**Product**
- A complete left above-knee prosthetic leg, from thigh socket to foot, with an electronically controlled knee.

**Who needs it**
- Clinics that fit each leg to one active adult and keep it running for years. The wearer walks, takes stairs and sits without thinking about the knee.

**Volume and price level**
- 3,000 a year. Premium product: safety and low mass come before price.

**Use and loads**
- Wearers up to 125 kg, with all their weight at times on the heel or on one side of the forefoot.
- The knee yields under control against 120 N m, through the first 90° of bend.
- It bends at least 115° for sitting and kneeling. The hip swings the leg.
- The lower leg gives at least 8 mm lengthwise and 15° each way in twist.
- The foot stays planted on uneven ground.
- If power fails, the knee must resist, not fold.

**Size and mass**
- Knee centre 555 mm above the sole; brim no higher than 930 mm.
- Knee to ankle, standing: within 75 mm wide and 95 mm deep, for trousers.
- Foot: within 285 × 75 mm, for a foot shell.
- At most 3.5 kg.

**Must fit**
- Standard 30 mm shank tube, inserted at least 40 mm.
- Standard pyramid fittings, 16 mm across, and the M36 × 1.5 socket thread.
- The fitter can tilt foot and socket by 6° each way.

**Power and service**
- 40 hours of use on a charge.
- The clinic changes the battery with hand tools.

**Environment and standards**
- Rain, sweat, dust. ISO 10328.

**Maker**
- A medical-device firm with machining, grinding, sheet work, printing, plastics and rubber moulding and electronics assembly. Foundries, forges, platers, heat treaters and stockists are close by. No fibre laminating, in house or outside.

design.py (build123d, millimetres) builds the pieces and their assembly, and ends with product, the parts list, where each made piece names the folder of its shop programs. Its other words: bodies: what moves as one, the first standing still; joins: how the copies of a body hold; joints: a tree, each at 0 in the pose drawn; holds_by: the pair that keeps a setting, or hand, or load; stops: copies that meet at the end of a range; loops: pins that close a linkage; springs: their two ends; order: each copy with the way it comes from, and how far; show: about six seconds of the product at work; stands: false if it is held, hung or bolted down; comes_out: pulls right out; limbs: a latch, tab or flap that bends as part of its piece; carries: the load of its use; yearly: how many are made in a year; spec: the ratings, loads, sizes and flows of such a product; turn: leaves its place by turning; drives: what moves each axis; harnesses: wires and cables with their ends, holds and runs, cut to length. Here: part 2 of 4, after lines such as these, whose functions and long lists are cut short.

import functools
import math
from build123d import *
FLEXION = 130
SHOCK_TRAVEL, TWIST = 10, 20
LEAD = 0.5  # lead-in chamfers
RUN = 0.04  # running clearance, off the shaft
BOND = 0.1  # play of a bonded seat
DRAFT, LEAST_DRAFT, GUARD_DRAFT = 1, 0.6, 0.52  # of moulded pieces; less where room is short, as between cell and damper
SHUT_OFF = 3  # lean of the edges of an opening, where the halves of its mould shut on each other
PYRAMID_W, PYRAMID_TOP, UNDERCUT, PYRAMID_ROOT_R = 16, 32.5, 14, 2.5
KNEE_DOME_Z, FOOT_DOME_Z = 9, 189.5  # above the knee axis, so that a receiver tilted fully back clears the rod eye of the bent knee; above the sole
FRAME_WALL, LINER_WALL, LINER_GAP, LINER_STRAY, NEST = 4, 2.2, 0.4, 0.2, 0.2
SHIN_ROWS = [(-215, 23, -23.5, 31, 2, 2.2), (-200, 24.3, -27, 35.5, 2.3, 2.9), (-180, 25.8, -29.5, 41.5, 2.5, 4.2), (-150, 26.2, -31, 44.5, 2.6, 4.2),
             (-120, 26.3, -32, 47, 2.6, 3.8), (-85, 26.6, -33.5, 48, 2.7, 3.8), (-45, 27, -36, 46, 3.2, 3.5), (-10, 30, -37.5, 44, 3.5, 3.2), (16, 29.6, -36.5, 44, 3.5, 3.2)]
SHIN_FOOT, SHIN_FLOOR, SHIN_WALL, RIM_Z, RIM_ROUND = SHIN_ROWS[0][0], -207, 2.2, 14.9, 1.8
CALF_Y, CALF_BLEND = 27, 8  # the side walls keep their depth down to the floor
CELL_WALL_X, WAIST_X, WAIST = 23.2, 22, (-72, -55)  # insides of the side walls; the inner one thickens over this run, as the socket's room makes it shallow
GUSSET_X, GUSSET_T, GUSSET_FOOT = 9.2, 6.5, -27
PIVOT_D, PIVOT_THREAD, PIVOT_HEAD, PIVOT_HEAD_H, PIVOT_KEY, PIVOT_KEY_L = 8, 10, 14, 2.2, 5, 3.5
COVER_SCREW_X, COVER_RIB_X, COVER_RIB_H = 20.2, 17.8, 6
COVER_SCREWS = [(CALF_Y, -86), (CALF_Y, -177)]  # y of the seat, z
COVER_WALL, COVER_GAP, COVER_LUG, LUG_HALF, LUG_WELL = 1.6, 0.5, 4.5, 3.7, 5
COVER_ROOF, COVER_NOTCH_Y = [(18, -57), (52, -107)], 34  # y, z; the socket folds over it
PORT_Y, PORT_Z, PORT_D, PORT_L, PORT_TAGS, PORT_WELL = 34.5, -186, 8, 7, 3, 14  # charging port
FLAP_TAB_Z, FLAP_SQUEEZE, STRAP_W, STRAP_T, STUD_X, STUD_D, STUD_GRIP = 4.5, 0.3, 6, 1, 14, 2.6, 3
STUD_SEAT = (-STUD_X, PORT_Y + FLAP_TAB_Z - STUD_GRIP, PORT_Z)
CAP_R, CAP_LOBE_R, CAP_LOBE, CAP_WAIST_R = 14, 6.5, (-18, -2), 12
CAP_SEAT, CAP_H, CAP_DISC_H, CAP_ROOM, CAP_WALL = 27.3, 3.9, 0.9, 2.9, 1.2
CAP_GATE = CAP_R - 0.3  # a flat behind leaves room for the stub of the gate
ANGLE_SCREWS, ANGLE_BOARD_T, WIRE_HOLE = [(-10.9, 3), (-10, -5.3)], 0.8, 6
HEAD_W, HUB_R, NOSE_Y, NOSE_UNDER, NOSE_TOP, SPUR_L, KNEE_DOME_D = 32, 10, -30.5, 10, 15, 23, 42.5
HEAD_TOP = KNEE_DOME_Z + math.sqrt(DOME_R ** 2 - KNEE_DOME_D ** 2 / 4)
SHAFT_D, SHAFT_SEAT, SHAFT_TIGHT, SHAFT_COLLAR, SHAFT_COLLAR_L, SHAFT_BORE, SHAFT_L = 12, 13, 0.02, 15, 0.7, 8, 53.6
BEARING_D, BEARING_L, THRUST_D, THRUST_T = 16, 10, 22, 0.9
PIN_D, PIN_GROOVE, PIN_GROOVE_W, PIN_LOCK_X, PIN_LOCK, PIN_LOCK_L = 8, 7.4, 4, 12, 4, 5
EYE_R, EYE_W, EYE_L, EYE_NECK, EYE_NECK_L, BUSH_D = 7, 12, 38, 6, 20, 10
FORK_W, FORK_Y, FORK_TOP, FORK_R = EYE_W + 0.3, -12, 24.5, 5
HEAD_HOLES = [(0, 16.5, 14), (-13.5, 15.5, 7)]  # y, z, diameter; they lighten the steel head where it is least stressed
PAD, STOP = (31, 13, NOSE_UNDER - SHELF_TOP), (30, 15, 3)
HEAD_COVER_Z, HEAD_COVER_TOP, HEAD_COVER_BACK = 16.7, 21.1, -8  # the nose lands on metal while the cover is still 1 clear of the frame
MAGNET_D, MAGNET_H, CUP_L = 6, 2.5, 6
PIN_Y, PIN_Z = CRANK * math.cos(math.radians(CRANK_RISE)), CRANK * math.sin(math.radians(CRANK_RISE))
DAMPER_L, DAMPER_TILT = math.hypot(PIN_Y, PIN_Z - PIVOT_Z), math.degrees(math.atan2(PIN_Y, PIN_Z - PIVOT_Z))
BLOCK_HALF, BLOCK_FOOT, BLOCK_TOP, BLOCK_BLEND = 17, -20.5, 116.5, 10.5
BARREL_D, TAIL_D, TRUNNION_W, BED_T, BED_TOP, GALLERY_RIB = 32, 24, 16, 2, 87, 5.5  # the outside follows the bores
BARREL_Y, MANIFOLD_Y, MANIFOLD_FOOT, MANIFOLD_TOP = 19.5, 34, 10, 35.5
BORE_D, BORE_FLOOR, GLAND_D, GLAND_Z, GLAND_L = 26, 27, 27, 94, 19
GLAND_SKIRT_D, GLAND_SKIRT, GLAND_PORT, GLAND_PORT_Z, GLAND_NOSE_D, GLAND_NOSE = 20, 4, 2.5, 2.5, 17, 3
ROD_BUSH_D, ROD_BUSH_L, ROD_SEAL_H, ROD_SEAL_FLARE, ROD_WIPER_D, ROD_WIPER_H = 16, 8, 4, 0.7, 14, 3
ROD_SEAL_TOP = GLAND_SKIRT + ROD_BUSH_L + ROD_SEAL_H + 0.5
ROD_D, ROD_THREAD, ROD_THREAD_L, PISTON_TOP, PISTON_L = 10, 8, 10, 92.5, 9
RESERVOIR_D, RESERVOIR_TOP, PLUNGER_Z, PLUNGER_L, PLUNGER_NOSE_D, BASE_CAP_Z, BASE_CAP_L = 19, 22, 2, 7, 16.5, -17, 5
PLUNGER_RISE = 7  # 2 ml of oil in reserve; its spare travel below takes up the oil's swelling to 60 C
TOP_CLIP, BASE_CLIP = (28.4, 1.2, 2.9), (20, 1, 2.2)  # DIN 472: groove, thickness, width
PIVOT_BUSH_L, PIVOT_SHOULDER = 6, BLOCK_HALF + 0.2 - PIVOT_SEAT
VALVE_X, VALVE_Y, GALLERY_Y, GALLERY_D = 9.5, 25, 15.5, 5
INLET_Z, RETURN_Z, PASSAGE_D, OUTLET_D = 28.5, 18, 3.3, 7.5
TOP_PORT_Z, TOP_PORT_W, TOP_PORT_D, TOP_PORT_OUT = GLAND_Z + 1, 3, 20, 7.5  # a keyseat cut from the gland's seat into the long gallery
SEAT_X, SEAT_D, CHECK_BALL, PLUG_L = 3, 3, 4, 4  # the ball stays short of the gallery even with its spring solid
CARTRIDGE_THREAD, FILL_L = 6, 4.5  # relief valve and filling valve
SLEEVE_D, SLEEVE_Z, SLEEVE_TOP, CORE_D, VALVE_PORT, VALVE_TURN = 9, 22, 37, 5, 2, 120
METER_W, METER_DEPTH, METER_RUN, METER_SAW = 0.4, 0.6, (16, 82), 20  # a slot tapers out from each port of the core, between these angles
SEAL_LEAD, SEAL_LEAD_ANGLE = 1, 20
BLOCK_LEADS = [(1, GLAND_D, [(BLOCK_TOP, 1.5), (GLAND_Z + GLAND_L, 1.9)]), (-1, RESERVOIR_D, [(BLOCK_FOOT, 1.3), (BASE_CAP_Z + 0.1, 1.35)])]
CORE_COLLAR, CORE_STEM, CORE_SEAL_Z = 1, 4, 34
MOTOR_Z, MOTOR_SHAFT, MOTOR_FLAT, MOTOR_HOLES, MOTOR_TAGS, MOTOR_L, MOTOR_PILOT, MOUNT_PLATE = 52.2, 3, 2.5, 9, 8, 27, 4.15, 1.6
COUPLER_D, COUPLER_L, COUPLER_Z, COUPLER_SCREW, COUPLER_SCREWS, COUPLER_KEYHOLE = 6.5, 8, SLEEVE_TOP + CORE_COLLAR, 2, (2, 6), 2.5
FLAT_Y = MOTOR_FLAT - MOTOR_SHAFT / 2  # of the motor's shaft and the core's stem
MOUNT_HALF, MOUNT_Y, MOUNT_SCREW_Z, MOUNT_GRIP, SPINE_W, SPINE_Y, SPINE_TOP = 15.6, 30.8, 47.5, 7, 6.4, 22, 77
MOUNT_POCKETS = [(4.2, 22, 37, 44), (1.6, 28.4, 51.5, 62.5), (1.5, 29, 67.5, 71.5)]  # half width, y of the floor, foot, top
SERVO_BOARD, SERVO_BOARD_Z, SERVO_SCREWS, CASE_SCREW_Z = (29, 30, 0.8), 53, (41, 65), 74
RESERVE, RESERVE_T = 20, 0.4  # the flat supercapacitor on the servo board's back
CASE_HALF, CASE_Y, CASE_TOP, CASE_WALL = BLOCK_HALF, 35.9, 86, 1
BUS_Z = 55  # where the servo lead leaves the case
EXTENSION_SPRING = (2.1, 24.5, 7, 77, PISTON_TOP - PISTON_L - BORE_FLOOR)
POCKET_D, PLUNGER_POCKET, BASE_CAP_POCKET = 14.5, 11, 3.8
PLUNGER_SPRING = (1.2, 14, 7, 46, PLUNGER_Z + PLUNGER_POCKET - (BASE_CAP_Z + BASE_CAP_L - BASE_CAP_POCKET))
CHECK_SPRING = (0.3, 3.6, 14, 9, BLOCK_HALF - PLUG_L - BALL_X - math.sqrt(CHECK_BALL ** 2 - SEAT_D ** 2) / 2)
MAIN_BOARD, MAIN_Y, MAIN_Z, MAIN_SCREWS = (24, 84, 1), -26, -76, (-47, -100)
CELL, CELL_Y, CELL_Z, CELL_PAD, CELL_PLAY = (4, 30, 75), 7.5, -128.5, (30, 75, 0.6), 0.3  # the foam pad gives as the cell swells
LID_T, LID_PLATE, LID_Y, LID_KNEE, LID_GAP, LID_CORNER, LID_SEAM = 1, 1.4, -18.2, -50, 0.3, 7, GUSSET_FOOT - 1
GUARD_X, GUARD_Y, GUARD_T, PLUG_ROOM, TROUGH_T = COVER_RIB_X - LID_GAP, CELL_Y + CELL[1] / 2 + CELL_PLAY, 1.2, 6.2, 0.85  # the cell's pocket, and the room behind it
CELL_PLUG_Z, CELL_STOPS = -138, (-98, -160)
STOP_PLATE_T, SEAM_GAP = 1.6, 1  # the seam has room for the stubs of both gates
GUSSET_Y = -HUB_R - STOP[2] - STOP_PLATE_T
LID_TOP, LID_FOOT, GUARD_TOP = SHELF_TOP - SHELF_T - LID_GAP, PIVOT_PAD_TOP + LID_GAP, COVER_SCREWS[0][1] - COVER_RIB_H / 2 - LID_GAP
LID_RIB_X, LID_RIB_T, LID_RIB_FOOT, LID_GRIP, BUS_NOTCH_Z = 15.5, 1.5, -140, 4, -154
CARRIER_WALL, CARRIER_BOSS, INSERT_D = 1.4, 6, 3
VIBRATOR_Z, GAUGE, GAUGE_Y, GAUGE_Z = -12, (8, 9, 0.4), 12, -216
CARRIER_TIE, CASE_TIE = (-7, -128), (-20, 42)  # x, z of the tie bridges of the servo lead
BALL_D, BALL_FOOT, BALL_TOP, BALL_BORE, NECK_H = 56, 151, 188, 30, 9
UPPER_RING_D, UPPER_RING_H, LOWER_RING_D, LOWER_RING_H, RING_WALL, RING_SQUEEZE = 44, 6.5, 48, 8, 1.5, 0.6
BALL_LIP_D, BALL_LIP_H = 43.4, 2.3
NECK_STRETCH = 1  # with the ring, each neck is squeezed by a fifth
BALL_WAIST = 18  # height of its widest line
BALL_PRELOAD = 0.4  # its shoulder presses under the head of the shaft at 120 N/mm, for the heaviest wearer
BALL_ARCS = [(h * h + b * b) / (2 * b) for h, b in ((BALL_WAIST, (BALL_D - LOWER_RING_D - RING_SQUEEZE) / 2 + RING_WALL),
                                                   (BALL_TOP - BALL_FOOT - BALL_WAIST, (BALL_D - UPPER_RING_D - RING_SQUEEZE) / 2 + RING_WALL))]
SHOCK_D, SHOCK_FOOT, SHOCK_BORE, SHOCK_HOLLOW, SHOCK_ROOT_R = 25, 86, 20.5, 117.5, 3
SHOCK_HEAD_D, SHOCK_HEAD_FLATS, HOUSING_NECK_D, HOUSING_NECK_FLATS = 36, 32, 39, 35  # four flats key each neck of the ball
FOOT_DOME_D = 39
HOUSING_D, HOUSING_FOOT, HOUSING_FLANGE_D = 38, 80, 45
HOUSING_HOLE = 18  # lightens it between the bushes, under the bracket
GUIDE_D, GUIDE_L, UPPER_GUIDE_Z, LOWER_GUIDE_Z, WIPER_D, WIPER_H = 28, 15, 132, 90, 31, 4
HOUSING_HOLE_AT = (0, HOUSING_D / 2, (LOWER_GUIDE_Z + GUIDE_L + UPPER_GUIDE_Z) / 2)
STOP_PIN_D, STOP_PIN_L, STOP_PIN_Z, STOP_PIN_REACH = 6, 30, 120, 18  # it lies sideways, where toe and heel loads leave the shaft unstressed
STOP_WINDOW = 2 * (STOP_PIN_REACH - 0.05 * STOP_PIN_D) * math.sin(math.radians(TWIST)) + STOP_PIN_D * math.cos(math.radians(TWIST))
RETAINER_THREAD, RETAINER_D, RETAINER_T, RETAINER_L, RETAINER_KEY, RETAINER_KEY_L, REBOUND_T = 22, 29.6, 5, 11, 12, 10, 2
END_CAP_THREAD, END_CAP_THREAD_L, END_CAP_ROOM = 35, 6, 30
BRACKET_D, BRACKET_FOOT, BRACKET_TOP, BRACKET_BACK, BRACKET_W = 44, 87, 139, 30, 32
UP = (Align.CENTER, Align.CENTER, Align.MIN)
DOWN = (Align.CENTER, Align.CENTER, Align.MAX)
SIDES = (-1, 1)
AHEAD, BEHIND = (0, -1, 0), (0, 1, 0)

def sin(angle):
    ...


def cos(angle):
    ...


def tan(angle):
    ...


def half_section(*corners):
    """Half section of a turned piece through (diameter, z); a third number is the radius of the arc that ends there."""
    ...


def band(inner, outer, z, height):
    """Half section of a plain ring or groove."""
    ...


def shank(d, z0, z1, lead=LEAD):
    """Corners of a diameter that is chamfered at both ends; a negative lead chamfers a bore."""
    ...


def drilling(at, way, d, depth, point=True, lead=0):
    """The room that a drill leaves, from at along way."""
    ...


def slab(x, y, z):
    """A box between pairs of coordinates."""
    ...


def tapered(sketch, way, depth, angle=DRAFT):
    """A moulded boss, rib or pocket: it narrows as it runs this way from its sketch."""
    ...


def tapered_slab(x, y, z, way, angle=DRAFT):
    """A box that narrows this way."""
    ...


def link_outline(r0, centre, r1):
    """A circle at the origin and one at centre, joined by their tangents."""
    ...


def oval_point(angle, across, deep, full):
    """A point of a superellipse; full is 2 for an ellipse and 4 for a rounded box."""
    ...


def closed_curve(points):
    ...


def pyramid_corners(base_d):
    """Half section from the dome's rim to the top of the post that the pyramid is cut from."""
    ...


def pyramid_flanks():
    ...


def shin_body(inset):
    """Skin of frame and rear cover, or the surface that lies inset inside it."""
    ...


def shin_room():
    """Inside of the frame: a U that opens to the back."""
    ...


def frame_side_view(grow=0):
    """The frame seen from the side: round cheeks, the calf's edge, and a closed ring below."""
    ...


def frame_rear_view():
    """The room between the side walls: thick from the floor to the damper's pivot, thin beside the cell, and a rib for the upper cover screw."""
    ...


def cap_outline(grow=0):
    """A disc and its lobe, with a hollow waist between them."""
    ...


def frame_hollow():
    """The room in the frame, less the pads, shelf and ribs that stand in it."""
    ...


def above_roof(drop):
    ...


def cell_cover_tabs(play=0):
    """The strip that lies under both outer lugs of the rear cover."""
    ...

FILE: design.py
def well(d, x, y, z):
    """A round well or boss of a moulded cover, which widens toward the back."""
    return Plane((x, y, z), z_dir=BEHIND) * Solid.make_cone(d / 2, d / 2 + 20 * tan(DRAFT), 20)


def strap_bed(grow=0):
    return slab((-STUD_X - STRAP_W - grow, 0), (PORT_Y + FLAP_TAB_Z - grow, 60), (PORT_Z - STRAP_W / 2 - LEAD - grow, PORT_Z + STRAP_W / 2 + LEAD + grow))


@functools.cache
def cover_room():
    """Inside of the rear cover, less the lugs and bosses that stand in it."""
    with BuildPart() as room:
        add(shin_body(COVER_WALL))
        extrude(above_roof(2 * COVER_WALL), amount=40, both=True, mode=Mode.SUBTRACT)
        add([well(PORT_WELL + 2 * COVER_WALL, 0, PORT_Y - 2, PORT_Z), well(STRAP_W + 2 * COVER_WALL, *STUD_SEAT), strap_bed(COVER_WALL), *cover_lugs()], mode=Mode.SUBTRACT)
        add(drilling(STUD_SEAT, AHEAD, STRAP_W - 1.5, STUD_GRIP, False))
    return room.part


def cover_lugs():
    lugs = []
    for side in SIDES:
        for y, z in COVER_SCREWS:
            with BuildSketch(Plane.XZ.offset(-y - 20)) as root:
                SlotCenterPoint((side * (COVER_SCREW_X + 5), z), (side * COVER_SCREW_X, z), 2 * (LUG_HALF + 20 * tan(DRAFT)))
            lugs.append(tapered(root.sketch, AHEAD, 20))
    return lugs


def cover_notch():
    """The cylinder swings in this notch."""
    (_, top), (_, foot) = COVER_ROOF
    with BuildPart() as notch:
        with BuildSketch(Plane.XY.offset(foot)):
            Trapezoid(2 * (BLOCK_HALF + 0.8 + COVER_NOTCH_Y * tan(SHUT_OFF)), COVER_NOTCH_Y, 90 - SHUT_OFF, align=(Align.CENTER, Align.MIN))
        extrude(amount=top - foot)
        add(cover_lugs(), mode=Mode.SUBTRACT)
    return notch.part


def make_rear_cover():
    with BuildPart() as cover:
        add(shin_body(0))
        extrude(frame_side_view(COVER_GAP), amount=40, both=True, mode=Mode.SUBTRACT)
        add([lug & shin_body(COVER_WALL / 2) & slab((-CELL_WALL_X - 0.6, CELL_WALL_X + 0.6), (0, 60), (SHIN_FOOT, 0)) for lug in cover_lugs()])
        add(cover_room(), mode=Mode.SUBTRACT)
        add(cell_cover_clearance(), mode=Mode.SUBTRACT)
        extrude(above_roof(0), amount=40, both=True, mode=Mode.SUBTRACT)
        for x, y, z in [(side * COVER_SCREW_X, y, z) for y, z in COVER_SCREWS for side in SIDES]:
            add([well(LUG_WELL, x, y + COVER_LUG, z), drilling((x, y, z), BEHIND, 2.8, COVER_LUG)], mode=Mode.SUBTRACT)
        add(cover_notch(), mode=Mode.SUBTRACT)
        add([strap_bed(), drilling(STUD_SEAT, BEHIND, STUD_D, 20)], mode=Mode.SUBTRACT)
        add([well(PORT_WELL, 0, PORT_Y, PORT_Z), drilling((0, PORT_Y, PORT_Z), AHEAD, PORT_D + 0.3, 3)], mode=Mode.SUBTRACT)
    return cover.part


def cell_cover_clearance():
    return [cell_cover_tabs(LID_GAP), slab((BARREL_D / 2, CELL_WALL_X), (GUARD_Y, GUARD_Y + PLUG_ROOM + TROUGH_T + LID_GAP), (CELL_Z, GUARD_TOP + LID_GAP))]


def make_port_flap():
    """A thin skirt with one sealing bead; it hinges on a strap whose stud is buttoned into the cover."""
    skirt, top = PORT_WELL - 0.4, FLAP_TAB_Z + 1.5
    with BuildPart() as flap:
        revolve(half_section((skirt - 2, 0), (skirt, 0), (skirt, 0.6), (PORT_WELL + FLAP_SQUEEZE, 1.5), (skirt, 2.4), (skirt, top - LEAD), (skirt - 1, top), (0, top),
                             (0, FLAP_TAB_Z - LEAD), (skirt - 2, FLAP_TAB_Z - LEAD)), Axis.Z)
        with BuildSketch(Plane.XY.offset(FLAP_TAB_Z)):
            with Locations((0, -PORT_WELL / 2)):
                SlotOverall(10, 7, rotation=90)  # tab for a fingernail
        extrude(amount=top - FLAP_TAB_Z)
        with BuildSketch(Plane.XY.offset(FLAP_TAB_Z)):
            SlotCenterPoint((STUD_X / 2, 0), (STUD_X, 0), STRAP_W)
        extrude(amount=STRAP_T)
        with Locations((STUD_X, 0, FLAP_TAB_Z - STUD_GRIP)):
            Cylinder(STUD_D / 2, STUD_GRIP, align=UP)
            Cone(STUD_D / 2 - 0.4, STUD_D / 2 + 0.5, 1.5, align=DOWN)
    return flap.part


def cap_room():
    with BuildPart() as room:
        add(tapered(cap_outline(-CAP_WALL), (0, 0, 1), CAP_ROOM))
        fillet(room.edges().group_by(Axis.Z)[-1], 0.6)
    return room.part


def make_outer_pivot_cap():
    with BuildPart() as cap:
        add(tapered(cap_outline(), (0, 0, 1), CAP_H))
        fillet(cap.edges().group_by(Axis.Z)[-1], 1.8)
        split(bisect_by=Plane((CAP_GATE, 0, 0), z_dir=(-cos(DRAFT), 0, -sin(DRAFT))))
        with Locations((0, 0, CAP_H + CAP_DISC_H)):  # the disc stands proud of its lobe
            Cone(CAP_R - 0.4, CAP_R - 2, 2 * CAP_DISC_H, align=DOWN)
        add(cap_room(), mode=Mode.SUBTRACT)
    return cap.part


def make_inner_pivot_cap():
    with BuildPart() as cap:
        add(make_outer_pivot_cap())
        mirror(about=Plane.XY, mode=Mode.REPLACE)
    return cap.part


# ======== Knee head and pivot
def head_outline():
    """Nose, hub, and the spur whose flat meets the flexion stop."""
    root = Vector(-cos(FLEXION), -sin(FLEXION)) * HUB_R
    spur, rim = root + Vector(sin(FLEXION), -cos(FLEXION)) * SPUR_L, KNEE_DOME_D / 2 + 0.5
    with BuildSketch() as view:
        with BuildLine():
            Polyline(root, spur, (rim, HEAD_TOP), (-rim, HEAD_TOP), (NOSE_Y, NOSE_TOP), (NOSE_Y, NOSE_UNDER), (-HUB_R, NOSE_UNDER), (-HUB_R, 0))
            ThreePointArc((-HUB_R, 0), (0, -HUB_R), root)
        make_face()
        fillet(view.vertices().sort_by_distance((-HUB_R, NOSE_UNDER))[0], 3.2)
        fillet(view.vertices().group_by(Axis.X)[0] + view.vertices().group_by(Axis.X)[-1], 1)
    return view.sketch


def fork_outline():
    with BuildSketch() as plan:
        with Locations((0, FORK_Y)):
            RectangleRounded(FORK_W, 2 * SPUR_L, FORK_R + 0.2, align=(Align.CENTER, Align.MIN))
    return plan.sketch


def head_casting(stock):
    """Head, dome and pyramid are one investment casting; the larger lightening hole is cored."""
    with BuildPart() as casting:
        with BuildSketch(Plane.YZ):
            add(head_outline())
        extrude(amount=HEAD_W / 2 + stock, both=True)
        for z in sorted({KNEE_DOME_Z, KNEE_DOME_Z + 2 * stock}):
            revolve(Pos(0, 0, z) * half_section((0, HEAD_TOP - KNEE_DOME_Z), *pyramid_corners(KNEE_DOME_D)), Axis.Z)
        add([Pos(0, 0, KNEE_DOME_Z) * flank for flank in pyramid_flanks()], mode=Mode.SUBTRACT)
        Box(HEAD_W + 2 * stock, 100, 2 * (KNEE_DOME_Z + PYRAMID_TOP), mode=Mode.INTERSECT)
        y, z, d = HEAD_HOLES[0]
        add(drilling((HEAD_W, y, z), (-1, 0, 0), d, 2 * HEAD_W), mode=Mode.SUBTRACT)
    return casting.part


def make_knee_head():
    with BuildPart() as head:
        add(head_casting(0))
        extrude(Pos(0, 0, FORK_TOP) * fork_outline(), amount=-FORK_TOP - HUB_R - 1, mode=Mode.SUBTRACT)
        for side in SIDES:
            add(drilling((side * HEAD_W / 2, 0, 0), (-side, 0, 0), SHAFT_SEAT, HEAD_W, False, 0.3), mode=Mode.SUBTRACT)
            add(drilling((side * HEAD_W / 2, PIN_Y, PIN_Z), (-side, 0, 0), PIN_D, HEAD_W, False, 0.3), mode=Mode.SUBTRACT)
        add([drilling((HEAD_W / 2, y, z), (-1, 0, 0), d, HEAD_W) for y, z, d in HEAD_HOLES[1:]], mode=Mode.SUBTRACT)
        add(drilling((PIN_LOCK_X, PIN_Y, PIN_Z), (0, 1, 0), PIN_LOCK, SPUR_L), mode=Mode.SUBTRACT)
    return head.part


def nose_room():
    """Where the head's cover lies on the nose."""
    with BuildPart() as room:
        extrude(Plane.YZ * head_outline(), amount=HEAD_W, both=True)
        add(tapered_slab((-HEAD_W / 2 - LEAD, HEAD_W / 2 + LEAD), (2 * NOSE_Y, 0), (NOSE_TOP, HEAD_COVER_TOP), (0, 0, 1), SHUT_OFF), mode=Mode.INTERSECT)
    return room.part


def make_head_cover():
    _, half, front, _, full, _ = SHIN_ROWS[-1]
    crown = [(0, 0.6), (0.35, 1.2), (0.65, 3.5), (0.88, 7.5), (1, 12)]  # share of the height, inset from the frame's rim
    with BuildPart() as cover:
        add(Solid.make_loft([closed_curve([Vector(0, 0, HEAD_COVER_Z + share * (HEAD_COVER_TOP - HEAD_COVER_Z)) + oval_point(a, half - inset, -front - inset, full) for a in range(90, 450, 15)])
                             for share, inset in crown]))
        split(bisect_by=Plane((0, HEAD_COVER_BACK, HEAD_COVER_Z), z_dir=(0, -cos(DRAFT), -sin(DRAFT))))
        add(nose_room(), mode=Mode.SUBTRACT)
        with Locations((0, 0, HEAD_COVER_Z)):
            Cone(KNEE_DOME_D / 2 + NEST, KNEE_DOME_D / 2 + NEST + 10 * tan(DRAFT), 10, align=UP, mode=Mode.SUBTRACT)
    return cover.part


def make_knee_shaft():
    """Its seat is larger than the raceways, which pass through the head untouched; the collar sets its depth."""
    end, half, seat = SHAFT_L / 2, HEAD_W / 2, SHAFT_SEAT + SHAFT_TIGHT
    with BuildPart() as shaft:
        revolve(half_section((SHAFT_BORE, -end), (SHAFT_D - 1, -end), (SHAFT_D, 1 - end), (SHAFT_D, -half), (seat - 0.6, -half), (seat, 1 - half), (seat, half), (SHAFT_COLLAR, half),
                             (SHAFT_COLLAR, half + SHAFT_COLLAR_L), (SHAFT_D, half + SHAFT_COLLAR_L), (SHAFT_D, end - 1), (SHAFT_D - 1, end), (SHAFT_BORE, end)), Axis.Z)
    return shaft.part


def make_thrust_washer():
    with BuildPart() as washer:
        revolve(band(SHAFT_COLLAR + 0.2, THRUST_D, -THRUST_T / 2, THRUST_T), Axis.Z)
    return washer.part


def make_magnet_cup():
    with BuildPart() as cup:
        revolve(half_section((0, -CUP_L), *shank(SHAFT_BORE - BOND / 2, -CUP_L, 0, 0.3), (MAGNET_D + BOND / 2, 0), (MAGNET_D + BOND / 2, -MAGNET_H), (0, -MAGNET_H)), Axis.Z)
    return cup.part


def flat_pad(wide, long, thick):
    with BuildPart() as pad:
        with BuildSketch():
            RectangleRounded(wide, long, 1.5)
        extrude(amount=thick)
    return pad.part


def make_extension_pad():
    return flat_pad(*PAD)  # Shore 90 A: it takes 45 N m at an eighth of its height, and the frame's land takes the rest


def make_flexion_stop():
    return flat_pad(*STOP)


def make_cell_pad():
    return flat_pad(*CELL_PAD)


def make_damper_pin():
    half = HEAD_W / 2
    with BuildPart() as pin:
        revolve(half_section((0, -half), *shank(PIN_D - RUN / 2, -half, half, 0.4), (0, half)), Axis.Z)
        for side in SIDES:  # a groove for the set screw, whichever way round it goes in
            revolve(band(PIN_GROOVE, PIN_D, side * PIN_LOCK_X - PIN_GROOVE_W / 2, PIN_GROOVE_W), Axis.Z, mode=Mode.SUBTRACT)
    return pin.part


def make_pivot_pin():
    shoulder, tip = PIVOT_SHOULDER, PIVOT_SHOULDER - PIVOT_BUSH_L
    with BuildPart() as pin:
        revolve(half_section((0, tip), (PIVOT_D - 1, tip), (PIVOT_D - RUN, tip + LEAD), (PIVOT_D - RUN, shoulder), (PIVOT_THREAD - 1, shoulder), (PIVOT_THREAD, shoulder + LEAD), (PIVOT_THREAD, 0),
                             (PIVOT_HEAD, 0), (PIVOT_HEAD, PIVOT_HEAD_H - 0.7), (PIVOT_HEAD - 3, PIVOT_HEAD_H), (0, PIVOT_HEAD_H)), Axis.Z)
        revolve(band(PIVOT_THREAD - 1.5, PIVOT_HEAD, 0, -1.5), Axis.Z, mode=Mode.SUBTRACT)  # thread relief
        add(drilling((0, 0, PIVOT_HEAD_H), (0, 0, -1), PIVOT_KEY + 0.1, PIVOT_KEY_L + 1), mode=Mode.SUBTRACT)
        with BuildSketch(Plane.XY.offset(PIVOT_HEAD_H)):
            RegularPolygon(PIVOT_KEY / 2, 6, major_radius=False)
        extrude(amount=-PIVOT_KEY_L, mode=Mode.SUBTRACT)
    return pin.part


# ======== Hydraulic damper
# Bending: under the piston > flexion valve (-x) > return and reservoir > check valve (+x) > long gallery > over the piston.
# Straightening: over the piston > long gallery > extension valve (+x) > return > check valve (-x) > short gallery > under the piston.
# Passages: mouth, direction, drill, depth, thread and length of the plug
PASSAGES = [((VALVE_X, GALLERY_Y, BLOCK_TOP), (0, 0, -1), GALLERY_D, 57, 6, PLUG_L),  # long gallery, drilled from both ends
            ((VALVE_X, GALLERY_Y, MANIFOLD_FOOT), (0, 0, 1), GALLERY_D, 51, 6, PLUG_L),
            ((-VALVE_X, GALLERY_Y, MANIFOLD_FOOT), (0, 0, 1), GALLERY_D, INLET_Z + 2 - MANIFOLD_FOOT, 6, PLUG_L),  # short gallery
            ((-VALVE_X, MANIFOLD_Y, INLET_Z), (0, -1, 0), PASSAGE_D, MANIFOLD_Y - 5, 4, 3),  # flexion inlet
            ((VALVE_X, MANIFOLD_Y, INLET_Z), (0, -1, 0), PASSAGE_D, MANIFOLD_Y - GALLERY_Y, 4, 3),  # extension inlet
            ((BLOCK_HALF, VALVE_Y, RETURN_Z), (-1, 0, 0), PASSAGE_D, BLOCK_HALF + VALVE_X, 4, 3)]  # joins both outlets
FILL_PORT = ((0, MANIFOLD_Y, RETURN_Z), (0, -1, 0))  # mouth of the return passage
TOP_PORT_AT = Vector(VALVE_X, GALLERY_Y).normalized() * TOP_PORT_OUT


def block_section(wall, front, back):
    """The wall round a bore, blended into a bar of the block's full width."""
    with BuildSketch() as section:
        add(wall)
        with Locations((0, (front + back) / 2)):
            Rectangle(2 * BLOCK_HALF, back - front)
        offset(amount=BLOCK_BLEND)
        offset(amount=-BLOCK_BLEND)
    return section.sketch


def block_sections():
    """From the foot up, each with its foot and top: tail, trunnions, both steps of the manifold, bed of the motors, and the head with the rib of the long gallery."""
    tail, barrel = (Face(Wire.make_circle(d / 2)) for d in (TAIL_D, BARREL_D))
    with BuildSketch() as head:
        add(link_outline(BARREL_D / 2, (VALVE_X, GALLERY_Y), GALLERY_RIB))
        Rectangle(2 * BLOCK_HALF, 2 * BARREL_Y, mode=Mode.INTERSECT)
    sections = (tail, block_section(tail, -TRUNNION_W / 2, TRUNNION_W / 2), *(block_section(wall, -TRUNNION_W / 2, MANIFOLD_Y) for wall in (tail, barrel)),
                block_section(head.sketch, BARREL_Y - BED_T, BARREL_Y), head.sketch)
    levels = BLOCK_FOOT, -TRUNNION_W / 2, MANIFOLD_FOOT, RESERVOIR_TOP, MANIFOLD_TOP, BED_TOP, BLOCK_TOP
    return list(zip(sections, levels, levels[1:]))


def make_cylinder_block():
    with BuildPart() as block:
        for section, foot, top in block_sections():
            extrude(Pos(0, 0, foot) * section, amount=top - foot, dir=(0, 0, 1))
        add(drilling((0, 0, BLOCK_TOP), (0, 0, -1), GLAND_D, BLOCK_TOP - GLAND_Z - LEAD, False), mode=Mode.SUBTRACT)
        for end, d, cones in BLOCK_LEADS:
            for z, run in cones:
                revolve(half_section((0, z - end * run), (d, z - end * run), (d + 2 * run * tan(SEAL_LEAD_ANGLE), z), (0, z)), Axis.Z, mode=Mode.SUBTRACT)
        add(drilling((0, 0, GLAND_Z + LEAD), (0, 0, -1), BORE_D, GLAND_Z + LEAD - BORE_FLOOR, False, LEAD), mode=Mode.SUBTRACT)
        add(drilling((0, 0, BLOCK_FOOT), (0, 0, 1), RESERVOIR_D, RESERVOIR_TOP - BLOCK_FOOT, False), mode=Mode.SUBTRACT)
        revolve(band(0, TOP_CLIP[0], GLAND_Z + GLAND_L, TOP_CLIP[1] + 0.1), Axis.Z, mode=Mode.SUBTRACT)
        revolve(band(0, BASE_CLIP[0], BASE_CAP_Z - BASE_CLIP[1], BASE_CLIP[1] + 0.1), Axis.Z, mode=Mode.SUBTRACT)
        for mouth, way, d, depth, thread, plug in PASSAGES:
            add(drilling(mouth, way, d, depth), mode=Mode.SUBTRACT)
            add(drilling(mouth, way, thread, plug + thread / 4 + 0.1, False), mode=Mode.SUBTRACT)
        for size, depth in ((CARTRIDGE_THREAD, FILL_L + 1.5), (CARTRIDGE_THREAD - 1, FILL_L + 3.5), (PASSAGE_D, MANIFOLD_Y - 6)):
            add(drilling(*FILL_PORT, size, depth, size < CARTRIDGE_THREAD), mode=Mode.SUBTRACT)
        add(drilling((0, 0, RESERVOIR_TOP), (0, 0, 1), CARTRIDGE_THREAD, BORE_FLOOR - RESERVOIR_TOP), mode=Mode.SUBTRACT)  # the relief valve blows off into the reservoir
        with Locations(TOP_PORT_AT + Vector(0, 0, TOP_PORT_Z)):
            Cylinder(TOP_PORT_D / 2, TOP_PORT_W, align=UP, mode=Mode.SUBTRACT)
        for side in SIDES:
            add(drilling((side * VALVE_X, VALVE_Y, MANIFOLD_TOP), (0, 0, -1), SLEEVE_D, MANIFOLD_TOP - SLEEVE_Z, False), mode=Mode.SUBTRACT)
            add(drilling((side * VALVE_X, VALVE_Y, MANIFOLD_TOP), (0, 0, -1), OUTLET_D, MANIFOLD_TOP - RETURN_Z + 2.5), mode=Mode.SUBTRACT)
            add(drilling((side * BLOCK_HALF, 0, 0), (-side, 0, 0), BUSH_D, PIVOT_BUSH_L, False), mode=Mode.SUBTRACT)
            for d, depth in ((6, PLUG_L + 1.6), (GALLERY_D, BLOCK_HALF - SEAT_X), (SEAT_D, BLOCK_HALF)):  # check valve: plug, chamber, seat
                add(drilling((side * BLOCK_HALF, GALLERY_Y, RETURN_Z), (-side, 0, 0), d + 0.1 * (d == GALLERY_D), depth, False), mode=Mode.SUBTRACT)
        add(drilling((0, BARREL_Y, MOUNT_SCREW_Z), (0, -1, 0), 2.5, 3.8, False), mode=Mode.SUBTRACT)
        add(drilling((0, BARREL_Y, MOUNT_SCREW_Z), (0, -1, 0), 2.05, 4.5, False), mode=Mode.SUBTRACT)
    return block.part


def make_piston():
    seat = EXTENSION_SPRING[1] - 2 * EXTENSION_SPRING[0] - 0.5
    with BuildPart() as piston:
        revolve(half_section((ROD_THREAD, -PISTON_L - 3), (seat - 1, -PISTON_L - 3), (seat, -PISTON_L - 2.5), (seat, -PISTON_L), *shank(BORE_D - 2 * RUN, -PISTON_L, 0), (ROD_THREAD, 0)), Axis.Z)
        revolve(band(BORE_D - 3.4, BORE_D, -PISTON_L / 2 - 1.3, 2.6), Axis.Z, mode=Mode.SUBTRACT)  # O-ring 22 x 2
    return piston.part


ROD_L = DAMPER_L - EYE_L - PISTON_TOP


def make_piston_rod():
    with BuildPart() as rod:
        revolve(half_section((0, -ROD_THREAD_L), *shank(ROD_THREAD, -ROD_THREAD_L, ROD_L + ROD_THREAD_L, 0.8), (0, ROD_L + ROD_THREAD_L)), Axis.Z)
        revolve(half_section((0, 0), *shank(ROD_D - RUN, 0, ROD_L, 0.3), (0, ROD_L)), Axis.Z)
        for z in (-2, ROD_L):
            revolve(band(ROD_THREAD - 1.8, ROD_D, z, 2), Axis.Z, mode=Mode.SUBTRACT)  # thread reliefs
    return rod.part


def eye_outline():
    """Its neck passes the knee shaft when the knee is straight, and the receiver when it is bent."""
    foot = [(EYE_NECK / 2, 0), (EYE_NECK / 2, -EYE_NECK_L), (EYE_W / 2, -EYE_NECK_L - 5), (EYE_W / 2, -EYE_L)]
    with BuildSketch() as view:
        Circle(EYE_R)
        Polygon(*[(-y, z) for y, z in foot], *foot[::-1], align=None)
        fillet(view.vertices().filter_by_position(Axis.Y, -EYE_NECK_L - 1, -1), 6)
    return view.sketch


def make_rod_eye():
    with BuildPart() as eye:
        with BuildSketch(Plane.YZ):
            add(eye_outline())
        extrude(amount=EYE_W / 2, both=True)
        add(drilling((EYE_W / 2, 0, 0), (-1, 0, 0), BUSH_D, EYE_W, False, LEAD), mode=Mode.SUBTRACT)
        add(drilling((0, 0, -EYE_L), (0, 0, 1), ROD_THREAD, ROD_THREAD_L + 2, False), mode=Mode.SUBTRACT)
        add(drilling((0, 0, -EYE_L), (0, 0, 1), 6.8, ROD_THREAD_L + 4), mode=Mode.SUBTRACT)
    return eye.part

def make_gland():
    """The rod runs in a bronze bush, which also keeps the lip seal in; the wiper stands on a nose, clear of the circlip's well."""
    top = GLAND_L + GLAND_NOSE
    with BuildPart() as gland:
        revolve(half_section(*shank(GLAND_D - 2 * RUN, 0, GLAND_L), (GLAND_NOSE_D, GLAND_L), (GLAND_NOSE_D, top), (ROD_WIPER_D + 0.6, top), (ROD_WIPER_D, top - 0.3),
                             (ROD_WIPER_D, top - ROD_WIPER_H), (ROD_D + 0.3, top - ROD_WIPER_H), (ROD_D + 0.3, ROD_SEAL_TOP), (ROD_BUSH_D, ROD_SEAL_TOP),
                             (ROD_BUSH_D, GLAND_SKIRT + SEAL_LEAD), (ROD_BUSH_D + 2 * SEAL_LEAD * tan(SEAL_LEAD_ANGLE), GLAND_SKIRT), (GLAND_SKIRT_D, GLAND_SKIRT), (GLAND_SKIRT_D, 0)), Axis.Z)
        revolve(band(GLAND_D - 3.2, GLAND_D, GLAND_PORT_Z - TOP_PORT_W / 2, TOP_PORT_W), Axis.Z, mode=Mode.SUBTRACT)  # oil runs round the skirt to the upper port
        add(drilling((-GLAND_D, 0, GLAND_PORT_Z), (1, 0, 0), GLAND_PORT, 2 * GLAND_D), mode=Mode.SUBTRACT)
        revolve(band(GLAND_D - 3.2, GLAND_D, GLAND_L / 2 - 1.3, 2.6), Axis.Z, mode=Mode.SUBTRACT)  # O-ring 23 x 2
    return gland.part


def make_plunger():
    top = RESERVOIR_TOP - PLUNGER_Z - PLUNGER_RISE  # its nose keeps the seal short of the return passage
    with BuildPart() as plunger:
        revolve(half_section((POCKET_D, 0), *shank(RESERVOIR_D - 2 * RUN, 0, PLUNGER_L), (PLUNGER_NOSE_D, PLUNGER_L), (PLUNGER_NOSE_D, top), (0, top),
                             (0, PLUNGER_POCKET), (POCKET_D, PLUNGER_POCKET)), Axis.Z)
        revolve(band(RESERVOIR_D - 2.5, RESERVOIR_D, PLUNGER_L / 2 - 1, 2), Axis.Z, mode=Mode.SUBTRACT)  # O-ring 16 x 1.5
    return plunger.part


def make_base_cap():
    floor = BASE_CAP_L - BASE_CAP_POCKET
    with BuildPart() as cap:
        revolve(half_section((2, 0), *shank(RESERVOIR_D - 2 * RUN, 0, BASE_CAP_L, 0.3), (POCKET_D, BASE_CAP_L), (POCKET_D, floor), (2, floor)), Axis.Z)  # vented spring seat
    return cap.part


def make_valve_sleeve():
    """Its ports lie in line with the inlet, through which a gauge pin clocks it while the adhesive sets."""
    top = SLEEVE_TOP - SLEEVE_Z
    with BuildPart() as sleeve:
        revolve(half_section(*shank(SLEEVE_D - RUN, 0, top, 0.3), (CORE_D + 2 * SEAL_LEAD * tan(SEAL_LEAD_ANGLE), top), (CORE_D, top - SEAL_LEAD), (CORE_D, 0)), Axis.Z)
        revolve(band(SLEEVE_D - 1.6, SLEEVE_D, INLET_Z - SLEEVE_Z - 2, 4), Axis.Z, mode=Mode.SUBTRACT)  # feeds both ports alike
        add(drilling((0, -SLEEVE_D, INLET_Z - SLEEVE_Z), (0, 1, 0), VALVE_PORT, 2 * SLEEVE_D), mode=Mode.SUBTRACT)
    return sleeve.part


def meter_path(side):
    """Path of the saw that cuts a metering slot."""
    first, last = METER_RUN
    steps = [(90 * side - first - share * (last - first), (CORE_D + METER_SAW) / 2 - RUN - (1 - share) * METER_DEPTH) for share in (0, 0.5, 1)]
    return Edge.make_three_point_arc(*[(r * cos(a), r * sin(a)) for a, r in steps])


def make_valve_core():
    """Its ports shut at 47 degrees and its slots at 113; between them, a degree changes the knee's speed under 60 N m by about 4 degrees a second."""
    foot, port, top, d = SLEEVE_Z - SLEEVE_TOP, INLET_Z - SLEEVE_TOP, CORE_COLLAR + CORE_STEM, CORE_D - RUN / 2
    with BuildPart() as core:
        revolve(half_section((0, foot), (d - 0.6, foot), (d, foot + 0.3), (d, 0), (COUPLER_D, 0), (COUPLER_D, CORE_COLLAR), (MOTOR_SHAFT, CORE_COLLAR),
                             (MOTOR_SHAFT, top - 0.3), (MOTOR_SHAFT - 0.6, top), (0, top)), Axis.Z)
        revolve(band(CORE_D - 1.7, CORE_D, CORE_SEAL_Z - SLEEVE_TOP - 0.7, 1.4), Axis.Z, mode=Mode.SUBTRACT)  # O-ring 3.2 x 1
        add(drilling((0, 0, foot), (0, 0, 1), SEAT_D, port + 1.8 - foot), mode=Mode.SUBTRACT)
        add(drilling((0, -CORE_D, port), (0, 1, 0), VALVE_PORT, 2 * CORE_D), mode=Mode.SUBTRACT)
        with BuildSketch(Plane.XY.offset(port)):
            for side in SIDES:
                SlotArc(meter_path(side), METER_SAW)
        extrude(amount=METER_W / 2, both=True, mode=Mode.SUBTRACT)
        add(slab((-3, 3), (FLAT_Y, 3), (CORE_COLLAR, top)), mode=Mode.SUBTRACT)  # driving flat
    return core.part


def make_coupler():
    """A set screw on each flat locks core and motor shaft in it, without play."""
    with BuildPart() as coupler:
        revolve(half_section(*shank(COUPLER_D, 0, COUPLER_L, 0.2), (MOTOR_SHAFT, COUPLER_L), (MOTOR_SHAFT, 0)), Axis.Z)
        add([drilling((0, 0, z), (0, 1, 0), COUPLER_SCREW, COUPLER_D) for z in COUPLER_SCREWS], mode=Mode.SUBTRACT)
    return coupler.part


def coupler_room(side):
    """Room for a coupler and the heads of its motor's screws; its rim holds the sleeve down, which is the mount's dowel."""
    high = MOTOR_Z - MOUNT_PLATE - MANIFOLD_TOP
    with BuildPart() as room:
        with BuildSketch(Plane.XY.offset(MANIFOLD_TOP)):
            with Locations((side * VALVE_X, VALVE_Y)):
                Circle(COUPLER_D / 2 + 0.6)
        extrude(amount=high, taper=LEAST_DRAFT)
        with BuildSketch(Plane.XY.offset(MANIFOLD_TOP)):
            with Locations((side * (VALVE_X + 1), VALVE_Y)):
                SlotOverall(MOTOR_HOLES + 7.2, 5.2)
        extrude(amount=high, taper=SHUT_OFF)
        add(drilling((side * VALVE_X, VALVE_Y, MANIFOLD_TOP), (0, 0, 1), SLEEVE_D + BOND, SLEEVE_TOP - MANIFOLD_TOP, False))
        with Locations((side * VALVE_X, VALVE_Y, MOTOR_Z)):
            Cylinder(MOTOR_PILOT / 2, MOUNT_PLATE, align=DOWN)
            with GridLocations(MOTOR_HOLES, 0, 2, 1):
                Cylinder(0.9, MOUNT_PLATE, align=DOWN)
    return room.part


def mount_holes():
    """From behind: the ways to the couplers' screws, the mount's own screw, and the tapping screws of board and case."""
    screw = (0, MOUNT_Y, MOUNT_SCREW_Z)
    return [*(drilling((side * VALVE_X, MOUNT_Y, COUPLER_Z + z), AHEAD, COUPLER_KEYHOLE, 4) for side in SIDES for z in COUPLER_SCREWS),
            drilling(screw, AHEAD, 4.8, MOUNT_Y - BARREL_Y - MOUNT_GRIP, False), drilling(screw, AHEAD, 2.8, MOUNT_Y - BARREL_Y, False),
            *(drilling((0, MOUNT_Y, z), AHEAD, 1.7, 7, False) for z in (*SERVO_SCREWS, CASE_SCREW_Z))]


def mount_pockets():
    """They core the mount out from the front."""
    return [tapered_slab((-half, half), (BARREL_Y, floor), z, BEHIND) for half, floor, *z in MOUNT_POCKETS]


def make_motor_mount():
    with BuildPart() as mount:
        for half, front, foot, top in ((MOUNT_HALF, BARREL_Y, MANIFOLD_TOP, MOTOR_Z), (SPINE_W / 2, SPINE_Y, MOTOR_Z, SPINE_TOP)):
            with BuildSketch(Plane.XZ.offset(-MOUNT_Y)):
                with Locations((0, foot)):
                    Trapezoid(2 * half, top - foot, 90 - LEAST_DRAFT, align=(Align.CENTER, Align.MIN))
            extrude(amount=MOUNT_Y - front)
        with Locations((0, MOUNT_Y, SERVO_BOARD_Z)):
            Box(2 * MOUNT_HALF, 4 * RESERVE_T, RESERVE + 2 * RESERVE_T, mode=Mode.SUBTRACT)  # room for the supercapacitor
        add([*map(coupler_room, SIDES), *mount_holes(), *mount_pockets()], mode=Mode.SUBTRACT)
    return mount.part


def case_body(inset=0):
    """Outside of the case, or its inside, which is open below."""
    with BuildPart() as body:
        add(tapered_slab((inset - CASE_HALF, CASE_HALF - inset), (BARREL_Y, CASE_Y - inset), (MANIFOLD_TOP - inset, CASE_TOP - inset), BEHIND, LEAST_DRAFT))
        chamfer(body.faces().sort_by(Axis.Y)[-1].edges().sort_by(Axis.Z)[1:], 3.5 - 0.5 * inset)
        fillet([edge for edge in body.edges() if edge.center().Y > BARREL_Y + 1 and edge.center().Z > MANIFOLD_TOP + 1], 1.5 * CASE_WALL - inset)
        split(bisect_by=Plane((0, BARREL_Y, MANIFOLD_TOP + BOND), z_dir=(0, -sin(SHUT_OFF), cos(SHUT_OFF))))
    return body.part


def case_room():
    with BuildPart() as room:
        add(case_body(CASE_WALL))
        add(well(6.6, 0, MOUNT_Y, CASE_SCREW_Z), mode=Mode.SUBTRACT)
    return room.part


def case_notch():
    """The lead leaves the case here; notch and rim are sealed with silicone."""
    return tapered_slab((-CASE_HALF - 2, -CASE_HALF + 4), (BARREL_Y - 1, CASE_Y), (BUS_Z - 4.5, BUS_Z + 4.5), AHEAD, SHUT_OFF)


def make_servo_case():
    with BuildPart() as case:
        add(case_body())
        x, z = CASE_TIE
        add(slab((x - 0.8, CASE_WALL / 2 - CASE_HALF), (BARREL_Y, BARREL_Y + 2), (z - 4, z + 4)))  # tie bridge
        add(slab((x + 0.8, -CASE_HALF), (BARREL_Y, BARREL_Y + 2), (z - 2, z + 2)), mode=Mode.SUBTRACT)
        add([case_room(), well(4.6, 0, MOUNT_Y + 1.5, CASE_SCREW_Z), drilling((0, MOUNT_Y, CASE_SCREW_Z), BEHIND, 2.4, 2)], mode=Mode.SUBTRACT)
        add(case_notch(), mode=Mode.SUBTRACT)
    return case.part


def coil(wire, outside, coils, free, fitted):
    with BuildPart() as spring:
        revolve(band(outside - 2 * wire, outside, 0, fitted), Axis.Z)
    return spring.part


def make_extension_spring():
    return coil(*EXTENSION_SPRING)


def make_plunger_spring():
    return coil(*PLUNGER_SPRING)


def make_check_spring():
    return coil(*CHECK_SPRING)


# ======== Boards and their carrier
def bare_board(size, holes):
    with BuildPart() as board:
        with BuildSketch():
            RectangleRounded(*size[:2], 1.5)
            with Locations(*[(0, y) for y in holes]):
                Circle(1.2, mode=Mode.SUBTRACT)
        extrude(amount=size[2])
    return board.part


def make_main_board():
    return bare_board(MAIN_BOARD, [z - MAIN_Z for z in MAIN_SCREWS])


def make_servo_board():
    return bare_board(SERVO_BOARD, [z - SERVO_BOARD_Z for z in SERVO_SCREWS])


def make_angle_board():
    with BuildPart() as board:
        with BuildSketch():
            add(cap_outline(-CAP_WALL - 0.3))
            with Locations(*ANGLE_SCREWS):
                Circle(1.1, mode=Mode.SUBTRACT)
        extrude(amount=ANGLE_BOARD_T)
    return board.part


def make_carrier():
    """A tray, bonded by its rims and bosses to the frame's front wall; its tongue lies between the gussets and carries the vibrator."""
    (wide, long, _), (x, z), deep = MAIN_BOARD, CARRIER_TIE, 10
    face, under = (Plane.XZ.offset(drop - MAIN_Y) for drop in (0, CARRIER_WALL))
    with BuildSketch() as plan:
        with Locations((0, MAIN_Z)):
            RectangleRounded(wide - 4, long, 2.5)
        SlotCenterPoint((0, GUSSET_FOOT), (0, VIBRATOR_Z), 2 * GUSSET_X - GUSSET_T - 2 * NEST)
    with BuildSketch() as hollow:
        add(plan.sketch)
        offset(amount=-CARRIER_WALL)
    with BuildPart() as carrier:
        add(tapered(face * plan.sketch, AHEAD, deep))
        add(tapered_slab((x - 1.2, x + 1.2), (MAIN_Y, MAIN_Y - deep), (z + 2.5, z + 11), AHEAD))
        add(slab((x - 1.2, x + 1.2), (MAIN_Y, MAIN_Y + 1.2), (z - 4.5, z + 7)))  # tie bar
        add(tapered(under * hollow.sketch, AHEAD, deep, -DRAFT), mode=Mode.SUBTRACT)
        with BuildSketch(face):
            with Locations((0, sum(MAIN_SCREWS) / 2)):
                RectangleRounded(wide - 8.5, MAIN_SCREWS[0] - MAIN_SCREWS[1] - 12, 2)
        extrude(amount=CARRIER_WALL, mode=Mode.SUBTRACT)
        with Locations(*[face * Pos(0, height) for height in MAIN_SCREWS]):
            Cone(CARRIER_BOSS / 2, CARRIER_BOSS / 2 - deep * tan(DRAFT), deep, align=UP)
            Cylinder(INSERT_D / 2, deep, align=UP, mode=Mode.SUBTRACT)
        add(Pos(0, BOND, 0) * shin_room(), mode=Mode.INTERSECT)
    return carrier.part


def lid_body(inset=0):
    """What lies between the frame's front wall and the lid's outside, or its inside."""
    upper, lower, foot = GUSSET_Y + LID_PLATE - inset, LID_Y - inset, LID_FOOT + inset
    with BuildPart() as body:
        with BuildSketch(Plane.YZ):
            Polygon((-50, LID_SEAM), (-50, foot - (50 + lower) * tan(SHUT_OFF)), (lower, foot), (lower, LID_KNEE), (upper, LID_SEAM), align=None)
        extrude(amount=50, both=True)
    return body.part


def guard_body():
    """Outside of the cell's pocket, which is open behind and toward the frame's side wall."""
    fall, x = (GUARD_Y - LID_Y) * tan(GUARD_DRAFT), GUARD_X - LID_GAP
    with BuildPart() as body:
        with BuildSketch(Plane.XY.offset(LID_FOOT)):
            Polygon((x - LID_CORNER, LID_Y), (50, LID_Y), (50, GUARD_Y), (x + fall - LID_CORNER * tan(GUARD_DRAFT), GUARD_Y), (x, LID_Y + LID_CORNER), align=None)
        extrude(amount=GUARD_TOP - LID_FOOT)
        with BuildSketch(Plane.YZ):
            Polygon((LID_Y, LID_FOOT), (GUARD_Y, LID_FOOT + fall), (GUARD_Y, GUARD_TOP - fall), (LID_Y, GUARD_TOP), align=None)
        extrude(amount=50, mode=Mode.INTERSECT)
    return body.part


def cell_pocket():
    x, y = GUARD_X + GUARD_T, LID_Y - LID_PLATE
    with BuildPart() as pocket:
        with BuildSketch(Plane.XY.offset(LID_FOOT)):
            Polygon((GUARD_X - LID_CORNER + NEST, y), (50, y), (50, GUARD_Y), (x, GUARD_Y), (x, LID_Y + LID_CORNER - NEST), align=None)
        extrude(amount=GUARD_TOP - LID_FOOT)
        add(tapered_slab((0, CELL_WALL_X + 30), (-50, 50), (LID_FOOT + LID_T, GUARD_TOP - GUARD_T), (-1, 0, 0), LEAST_DRAFT), mode=Mode.INTERSECT)
    return pocket.part


def lid_wells():
    return [well(4.6, 0, MAIN_Y + MAIN_BOARD[2] + LID_GRIP, z) for z in MAIN_SCREWS]


def make_electronics_lid():
    """Shuts the main board in against the frame, under the board's own screws, and comes out below the knee head; a peelable silicone bead seals rim and notches."""
    with BuildPart() as lid:
        add([lid_body(), guard_body()])
        for side in SIDES:  # ribs, beside the cylinder's round front
            add(tapered_slab((side * LID_RIB_X, side * (LID_RIB_X + LID_RIB_T)), (LID_Y - LID_T, GUSSET_Y + LID_T), (LID_RIB_FOOT, LID_SEAM), BEHIND))
        add([lid_body(LID_PLATE), cell_pocket()], mode=Mode.SUBTRACT)
        front, ledge, root = CELL_Y - CELL[1] / 2 - CELL_PLAY, CELL_Z - CELL[2] / 2, GUARD_X + GUARD_T
        add(tapered_slab((root, CELL_WALL_X), (front - LID_RIB_T, GUARD_Y), (ledge - LID_RIB_T, ledge), (1, 0, 0)))  # the cell slides in on this ledge, over its lead
        add(tapered_slab((root, CELL_WALL_X - CELL_PAD[2] - LID_GAP), (front - LID_RIB_T, front), (ledge - LID_T / 2, GUARD_TOP - LID_T), (1, 0, 0)))  # its stop, which passes the pad
        for side in SIDES:
            add(Pos(side * LID_GAP, 0, 0) * frame_hollow(), mode=Mode.INTERSECT)
        for z in MAIN_SCREWS:  # posts that press the board onto the carrier
            foot = (0, MAIN_Y + MAIN_BOARD[2], z)
            add(Solid.make_cone(2.5, 4.5, 10, Plane(foot, z_dir=BEHIND)) & lid_body())
            add(drilling(foot, BEHIND, 2.4, LID_GRIP), mode=Mode.SUBTRACT)
        add(lid_wells(), mode=Mode.SUBTRACT)
        add(slab((-30, -13), (-30, 0), (BUS_NOTCH_Z - 6, BUS_NOTCH_Z + 6)), mode=Mode.SUBTRACT)  # servo lead
        add(tapered_slab((-6.2, 6.2), (-30, -23.5), (LID_FOOT - 2 * LID_T, LID_FOOT + 2 * LID_T), BEHIND), mode=Mode.SUBTRACT)  # charging and gauge leads
    return lid.part


def make_stop_plate():
    """Bonded on the gussets; it shuts vibrator and sensor lead in, and carries the flexion stop."""
    with BuildPart() as plate:
        add(slab((-WAIST_X, CELL_WALL_X), (GUSSET_Y, GUSSET_Y + STOP_PLATE_T), (LID_SEAM + SEAM_GAP, LID_TOP)))
        for side in SIDES:
            add(Pos(side * LID_GAP, 0, -LID_GAP) * frame_hollow(), mode=Mode.INTERSECT)
    return plate.part


def trough_outline(inset=0):
    with BuildSketch() as mouth:
        add(Plane.XZ.to_local_coords(frame_rear_view()).moved(Pos(-LID_GAP, 0)))
        with Locations((GUARD_X, LID_FOOT + 2 * LID_T)):
            Rectangle(CELL_WALL_X, GUARD_TOP - LID_FOOT - 2 * LID_T, align=Align.MIN, mode=Mode.INTERSECT)
        if inset:
            offset(amount=-inset)
    return mouth.sketch


def trough_room():
    """Room for the cell's plug, between two ribs that keep the cell in."""
    with BuildPart() as room:
        add(tapered(Plane.XZ.offset(-GUARD_Y) * trough_outline(TROUGH_T), BEHIND, PLUG_ROOM, LEAST_DRAFT))
        add([tapered_slab((CELL_X, CELL_WALL_X), (GUARD_Y, GUARD_Y + PLUG_ROOM), (z - LID_T / 2, z + LID_T / 2), AHEAD, LEAST_DRAFT) for z in CELL_STOPS], mode=Mode.SUBTRACT)
    return room.part


def make_cell_cover():
    """Shuts the cell's pocket, sealed like the lid. With the rear cover's screws out it lifts off; the cell is unplugged and drawn out by its tab."""
    waist = Plane.XZ.offset(-CALF_Y) * trough_outline()
    with BuildPart() as cover:
        add([tapered(waist, AHEAD, CALF_Y - GUARD_Y, LEAST_DRAFT), tapered(waist, BEHIND, GUARD_Y + PLUG_ROOM + TROUGH_T - CALF_Y, LEAST_DRAFT), cell_cover_tabs()])
        add(trough_room(), mode=Mode.SUBTRACT)
        add([drilling((COVER_SCREW_X, y, z), BEHIND, 2.8, LID_T, False) for y, z in COVER_SCREWS], mode=Mode.SUBTRACT)
    return cover.part


# ======== Shock and torsion unit
def keyed_outline(d, flats):
    with BuildSketch() as key:
        Circle(d / 2)
        Rectangle(flats, flats, mode=Mode.INTERSECT)
    return key.sketch


def beyond_flats(flats, z):
    """What is milled off a seat of the ball."""
    with BuildPart() as waste:
        with BuildSketch(Plane.XY.offset(z)):
            Circle(flats)
            Rectangle(flats, flats, mode=Mode.SUBTRACT)
        extrude(amount=NECK_H)
    return waste.part


def make_shock_shaft():
    foot, under, rim = SHOCK_FOOT - FOOT_DOME_Z, BALL_TOP - FOOT_DOME_Z, BALL_TOP + NECK_H - FOOT_DOME_Z
    with BuildPart() as shaft:
        revolve(half_section((0, foot), (SHOCK_D - 1.5, foot), (SHOCK_D - RUN, foot + 1), (SHOCK_D - RUN, under - SHOCK_ROOT_R), (SHOCK_D - RUN + 2 * SHOCK_ROOT_R, under, SHOCK_ROOT_R),
                             (SHOCK_HEAD_D - 2, under), (SHOCK_HEAD_D, under + 1), (SHOCK_HEAD_D, rim), (FOOT_DOME_D, rim), *pyramid_corners(FOOT_DOME_D)), Axis.Z)
        add(pyramid_flanks(), mode=Mode.SUBTRACT)
        add(beyond_flats(SHOCK_HEAD_FLATS, under), mode=Mode.SUBTRACT)
        add(drilling((0, 0, foot), (0, 0, 1), SHOCK_BORE, SHOCK_HOLLOW), mode=Mode.SUBTRACT)
        add(drilling((0, 0, foot), (0, 0, 1), RETAINER_THREAD, RETAINER_L + 3, False), mode=Mode.SUBTRACT)
        add(drilling((SHOCK_D, 0, STOP_PIN_Z - FOOT_DOME_Z), (-1, 0, 0), STOP_PIN_D - SHAFT_TIGHT, 2 * SHOCK_D), mode=Mode.SUBTRACT)
    return shaft.part


def make_retainer():
    """Keeps the shaft in, and is the piston of the air spring; only its O-ring touches the end cap."""
    with BuildPart() as screw:
        revolve(half_section((0, -RETAINER_T), (RETAINER_D - 1, -RETAINER_T), (RETAINER_D, LEAD - RETAINER_T), (RETAINER_D, 0), (RETAINER_THREAD, 0),
                             (RETAINER_THREAD, RETAINER_L - 1), (RETAINER_THREAD - 2, RETAINER_L), (0, RETAINER_L)), Axis.Z)
        revolve(band(RETAINER_THREAD - 2.4, RETAINER_D, 0, 2.5), Axis.Z, mode=Mode.SUBTRACT)  # thread relief
        revolve(band(END_CAP_ROOM - 3.4, END_CAP_ROOM, -RETAINER_T / 2 - 1.3, 2.6), Axis.Z, mode=Mode.SUBTRACT)  # O-ring 26 x 2
        add(drilling((0, 0, -RETAINER_T), (0, 0, 1), RETAINER_KEY + 0.1, RETAINER_KEY_L + 1), mode=Mode.SUBTRACT)
        extrude(key_socket(RETAINER_KEY, -RETAINER_T), amount=RETAINER_KEY_L, mode=Mode.SUBTRACT)
    return screw.part


def make_rebound_washer():
    with BuildPart() as washer:
        revolve(band(SHOCK_D, END_CAP_ROOM - 0.8, 0, REBOUND_T), Axis.Z)
    return washer.part


def make_elastomer_ball():
    low, high, tall = LOWER_RING_D - 2 * RING_WALL + RING_SQUEEZE, UPPER_RING_D - 2 * RING_WALL + RING_SQUEEZE, BALL_TOP - BALL_FOOT
    top = tall + NECK_H
    with BuildPart() as ball:
        revolve(half_section((BALL_BORE, -NECK_H), (low, -NECK_H), (low, 0), (BALL_D, BALL_WAIST, -BALL_ARCS[0]), (high, tall, -BALL_ARCS[1]),
                             *shank(BALL_LIP_D, top - BALL_LIP_H, top, (BALL_LIP_D - high) / 2), (BALL_BORE, top)), Axis.Z)
        extrude(keyed_outline(HOUSING_NECK_D - NECK_STRETCH, HOUSING_NECK_FLATS - NECK_STRETCH), amount=-NECK_H, mode=Mode.SUBTRACT)
        extrude(Pos(0, 0, tall + BALL_PRELOAD) * keyed_outline(SHOCK_HEAD_D - NECK_STRETCH, SHOCK_HEAD_FLATS - NECK_STRETCH), amount=NECK_H, mode=Mode.SUBTRACT)
    return ball.part


def neck_ring(d, high):
    with BuildPart() as ring:
        revolve(half_section(*shank(d, 0, high, 0.4), *shank(d - 2 * RING_WALL, high, 0, -0.4)), Axis.Z)
    return ring.part


def make_upper_ring():
    return neck_ring(UPPER_RING_D, UPPER_RING_H)


def make_lower_ring():
    return neck_ring(LOWER_RING_D, LOWER_RING_H)


def stop_window():
    """The stop pin meets its floor at full travel and its sides at full twist."""
    with BuildSketch() as window:
        with Locations((0, STOP_PIN_Z - (SHOCK_TRAVEL - 1) / 2)):
            RectangleRounded(STOP_WINDOW, SHOCK_TRAVEL + STOP_PIN_D + 1, STOP_PIN_D / 2 - 0.2)
    return window.sketch


def make_shock_housing():
    neck, wiper, thread, lip = BALL_FOOT - NECK_H, BALL_FOOT - WIPER_H, HOUSING_FOOT + END_CAP_THREAD_L, SHOCK_FOOT + REBOUND_T
    with BuildPart() as housing:
        revolve(half_section((HOUSING_D - 1, HOUSING_FOOT), (HOUSING_D - RUN, HOUSING_FOOT + LEAD), (HOUSING_D - RUN, BRACKET_TOP), *shank(HOUSING_FLANGE_D, BRACKET_TOP, neck),
                             (HOUSING_NECK_D, neck), (HOUSING_NECK_D, BALL_FOOT - 1), (HOUSING_NECK_D - 2, BALL_FOOT), (WIPER_D + 1, BALL_FOOT), (WIPER_D, BALL_FOOT - LEAD), (WIPER_D, wiper),
                             (GUIDE_D + 1, wiper), (GUIDE_D, wiper - LEAD), (GUIDE_D, LOWER_GUIDE_Z), (SHOCK_D + 0.8, LOWER_GUIDE_Z), (SHOCK_D + 0.8, lip),
                             (END_CAP_THREAD, lip), (END_CAP_THREAD, HOUSING_FOOT)), Axis.Z)
        revolve(band(0, END_CAP_THREAD + 0.3, thread, lip - thread), Axis.Z, mode=Mode.SUBTRACT)  # thread relief
        add(beyond_flats(HOUSING_NECK_FLATS, neck), mode=Mode.SUBTRACT)
        with BuildSketch(Plane.YZ):
            add(stop_window())
        extrude(amount=HOUSING_D, mode=Mode.SUBTRACT)
        add(drilling(HOUSING_HOLE_AT, (0, -1, 0), HOUSING_HOLE, HOUSING_D), mode=Mode.SUBTRACT)
    return housing.part
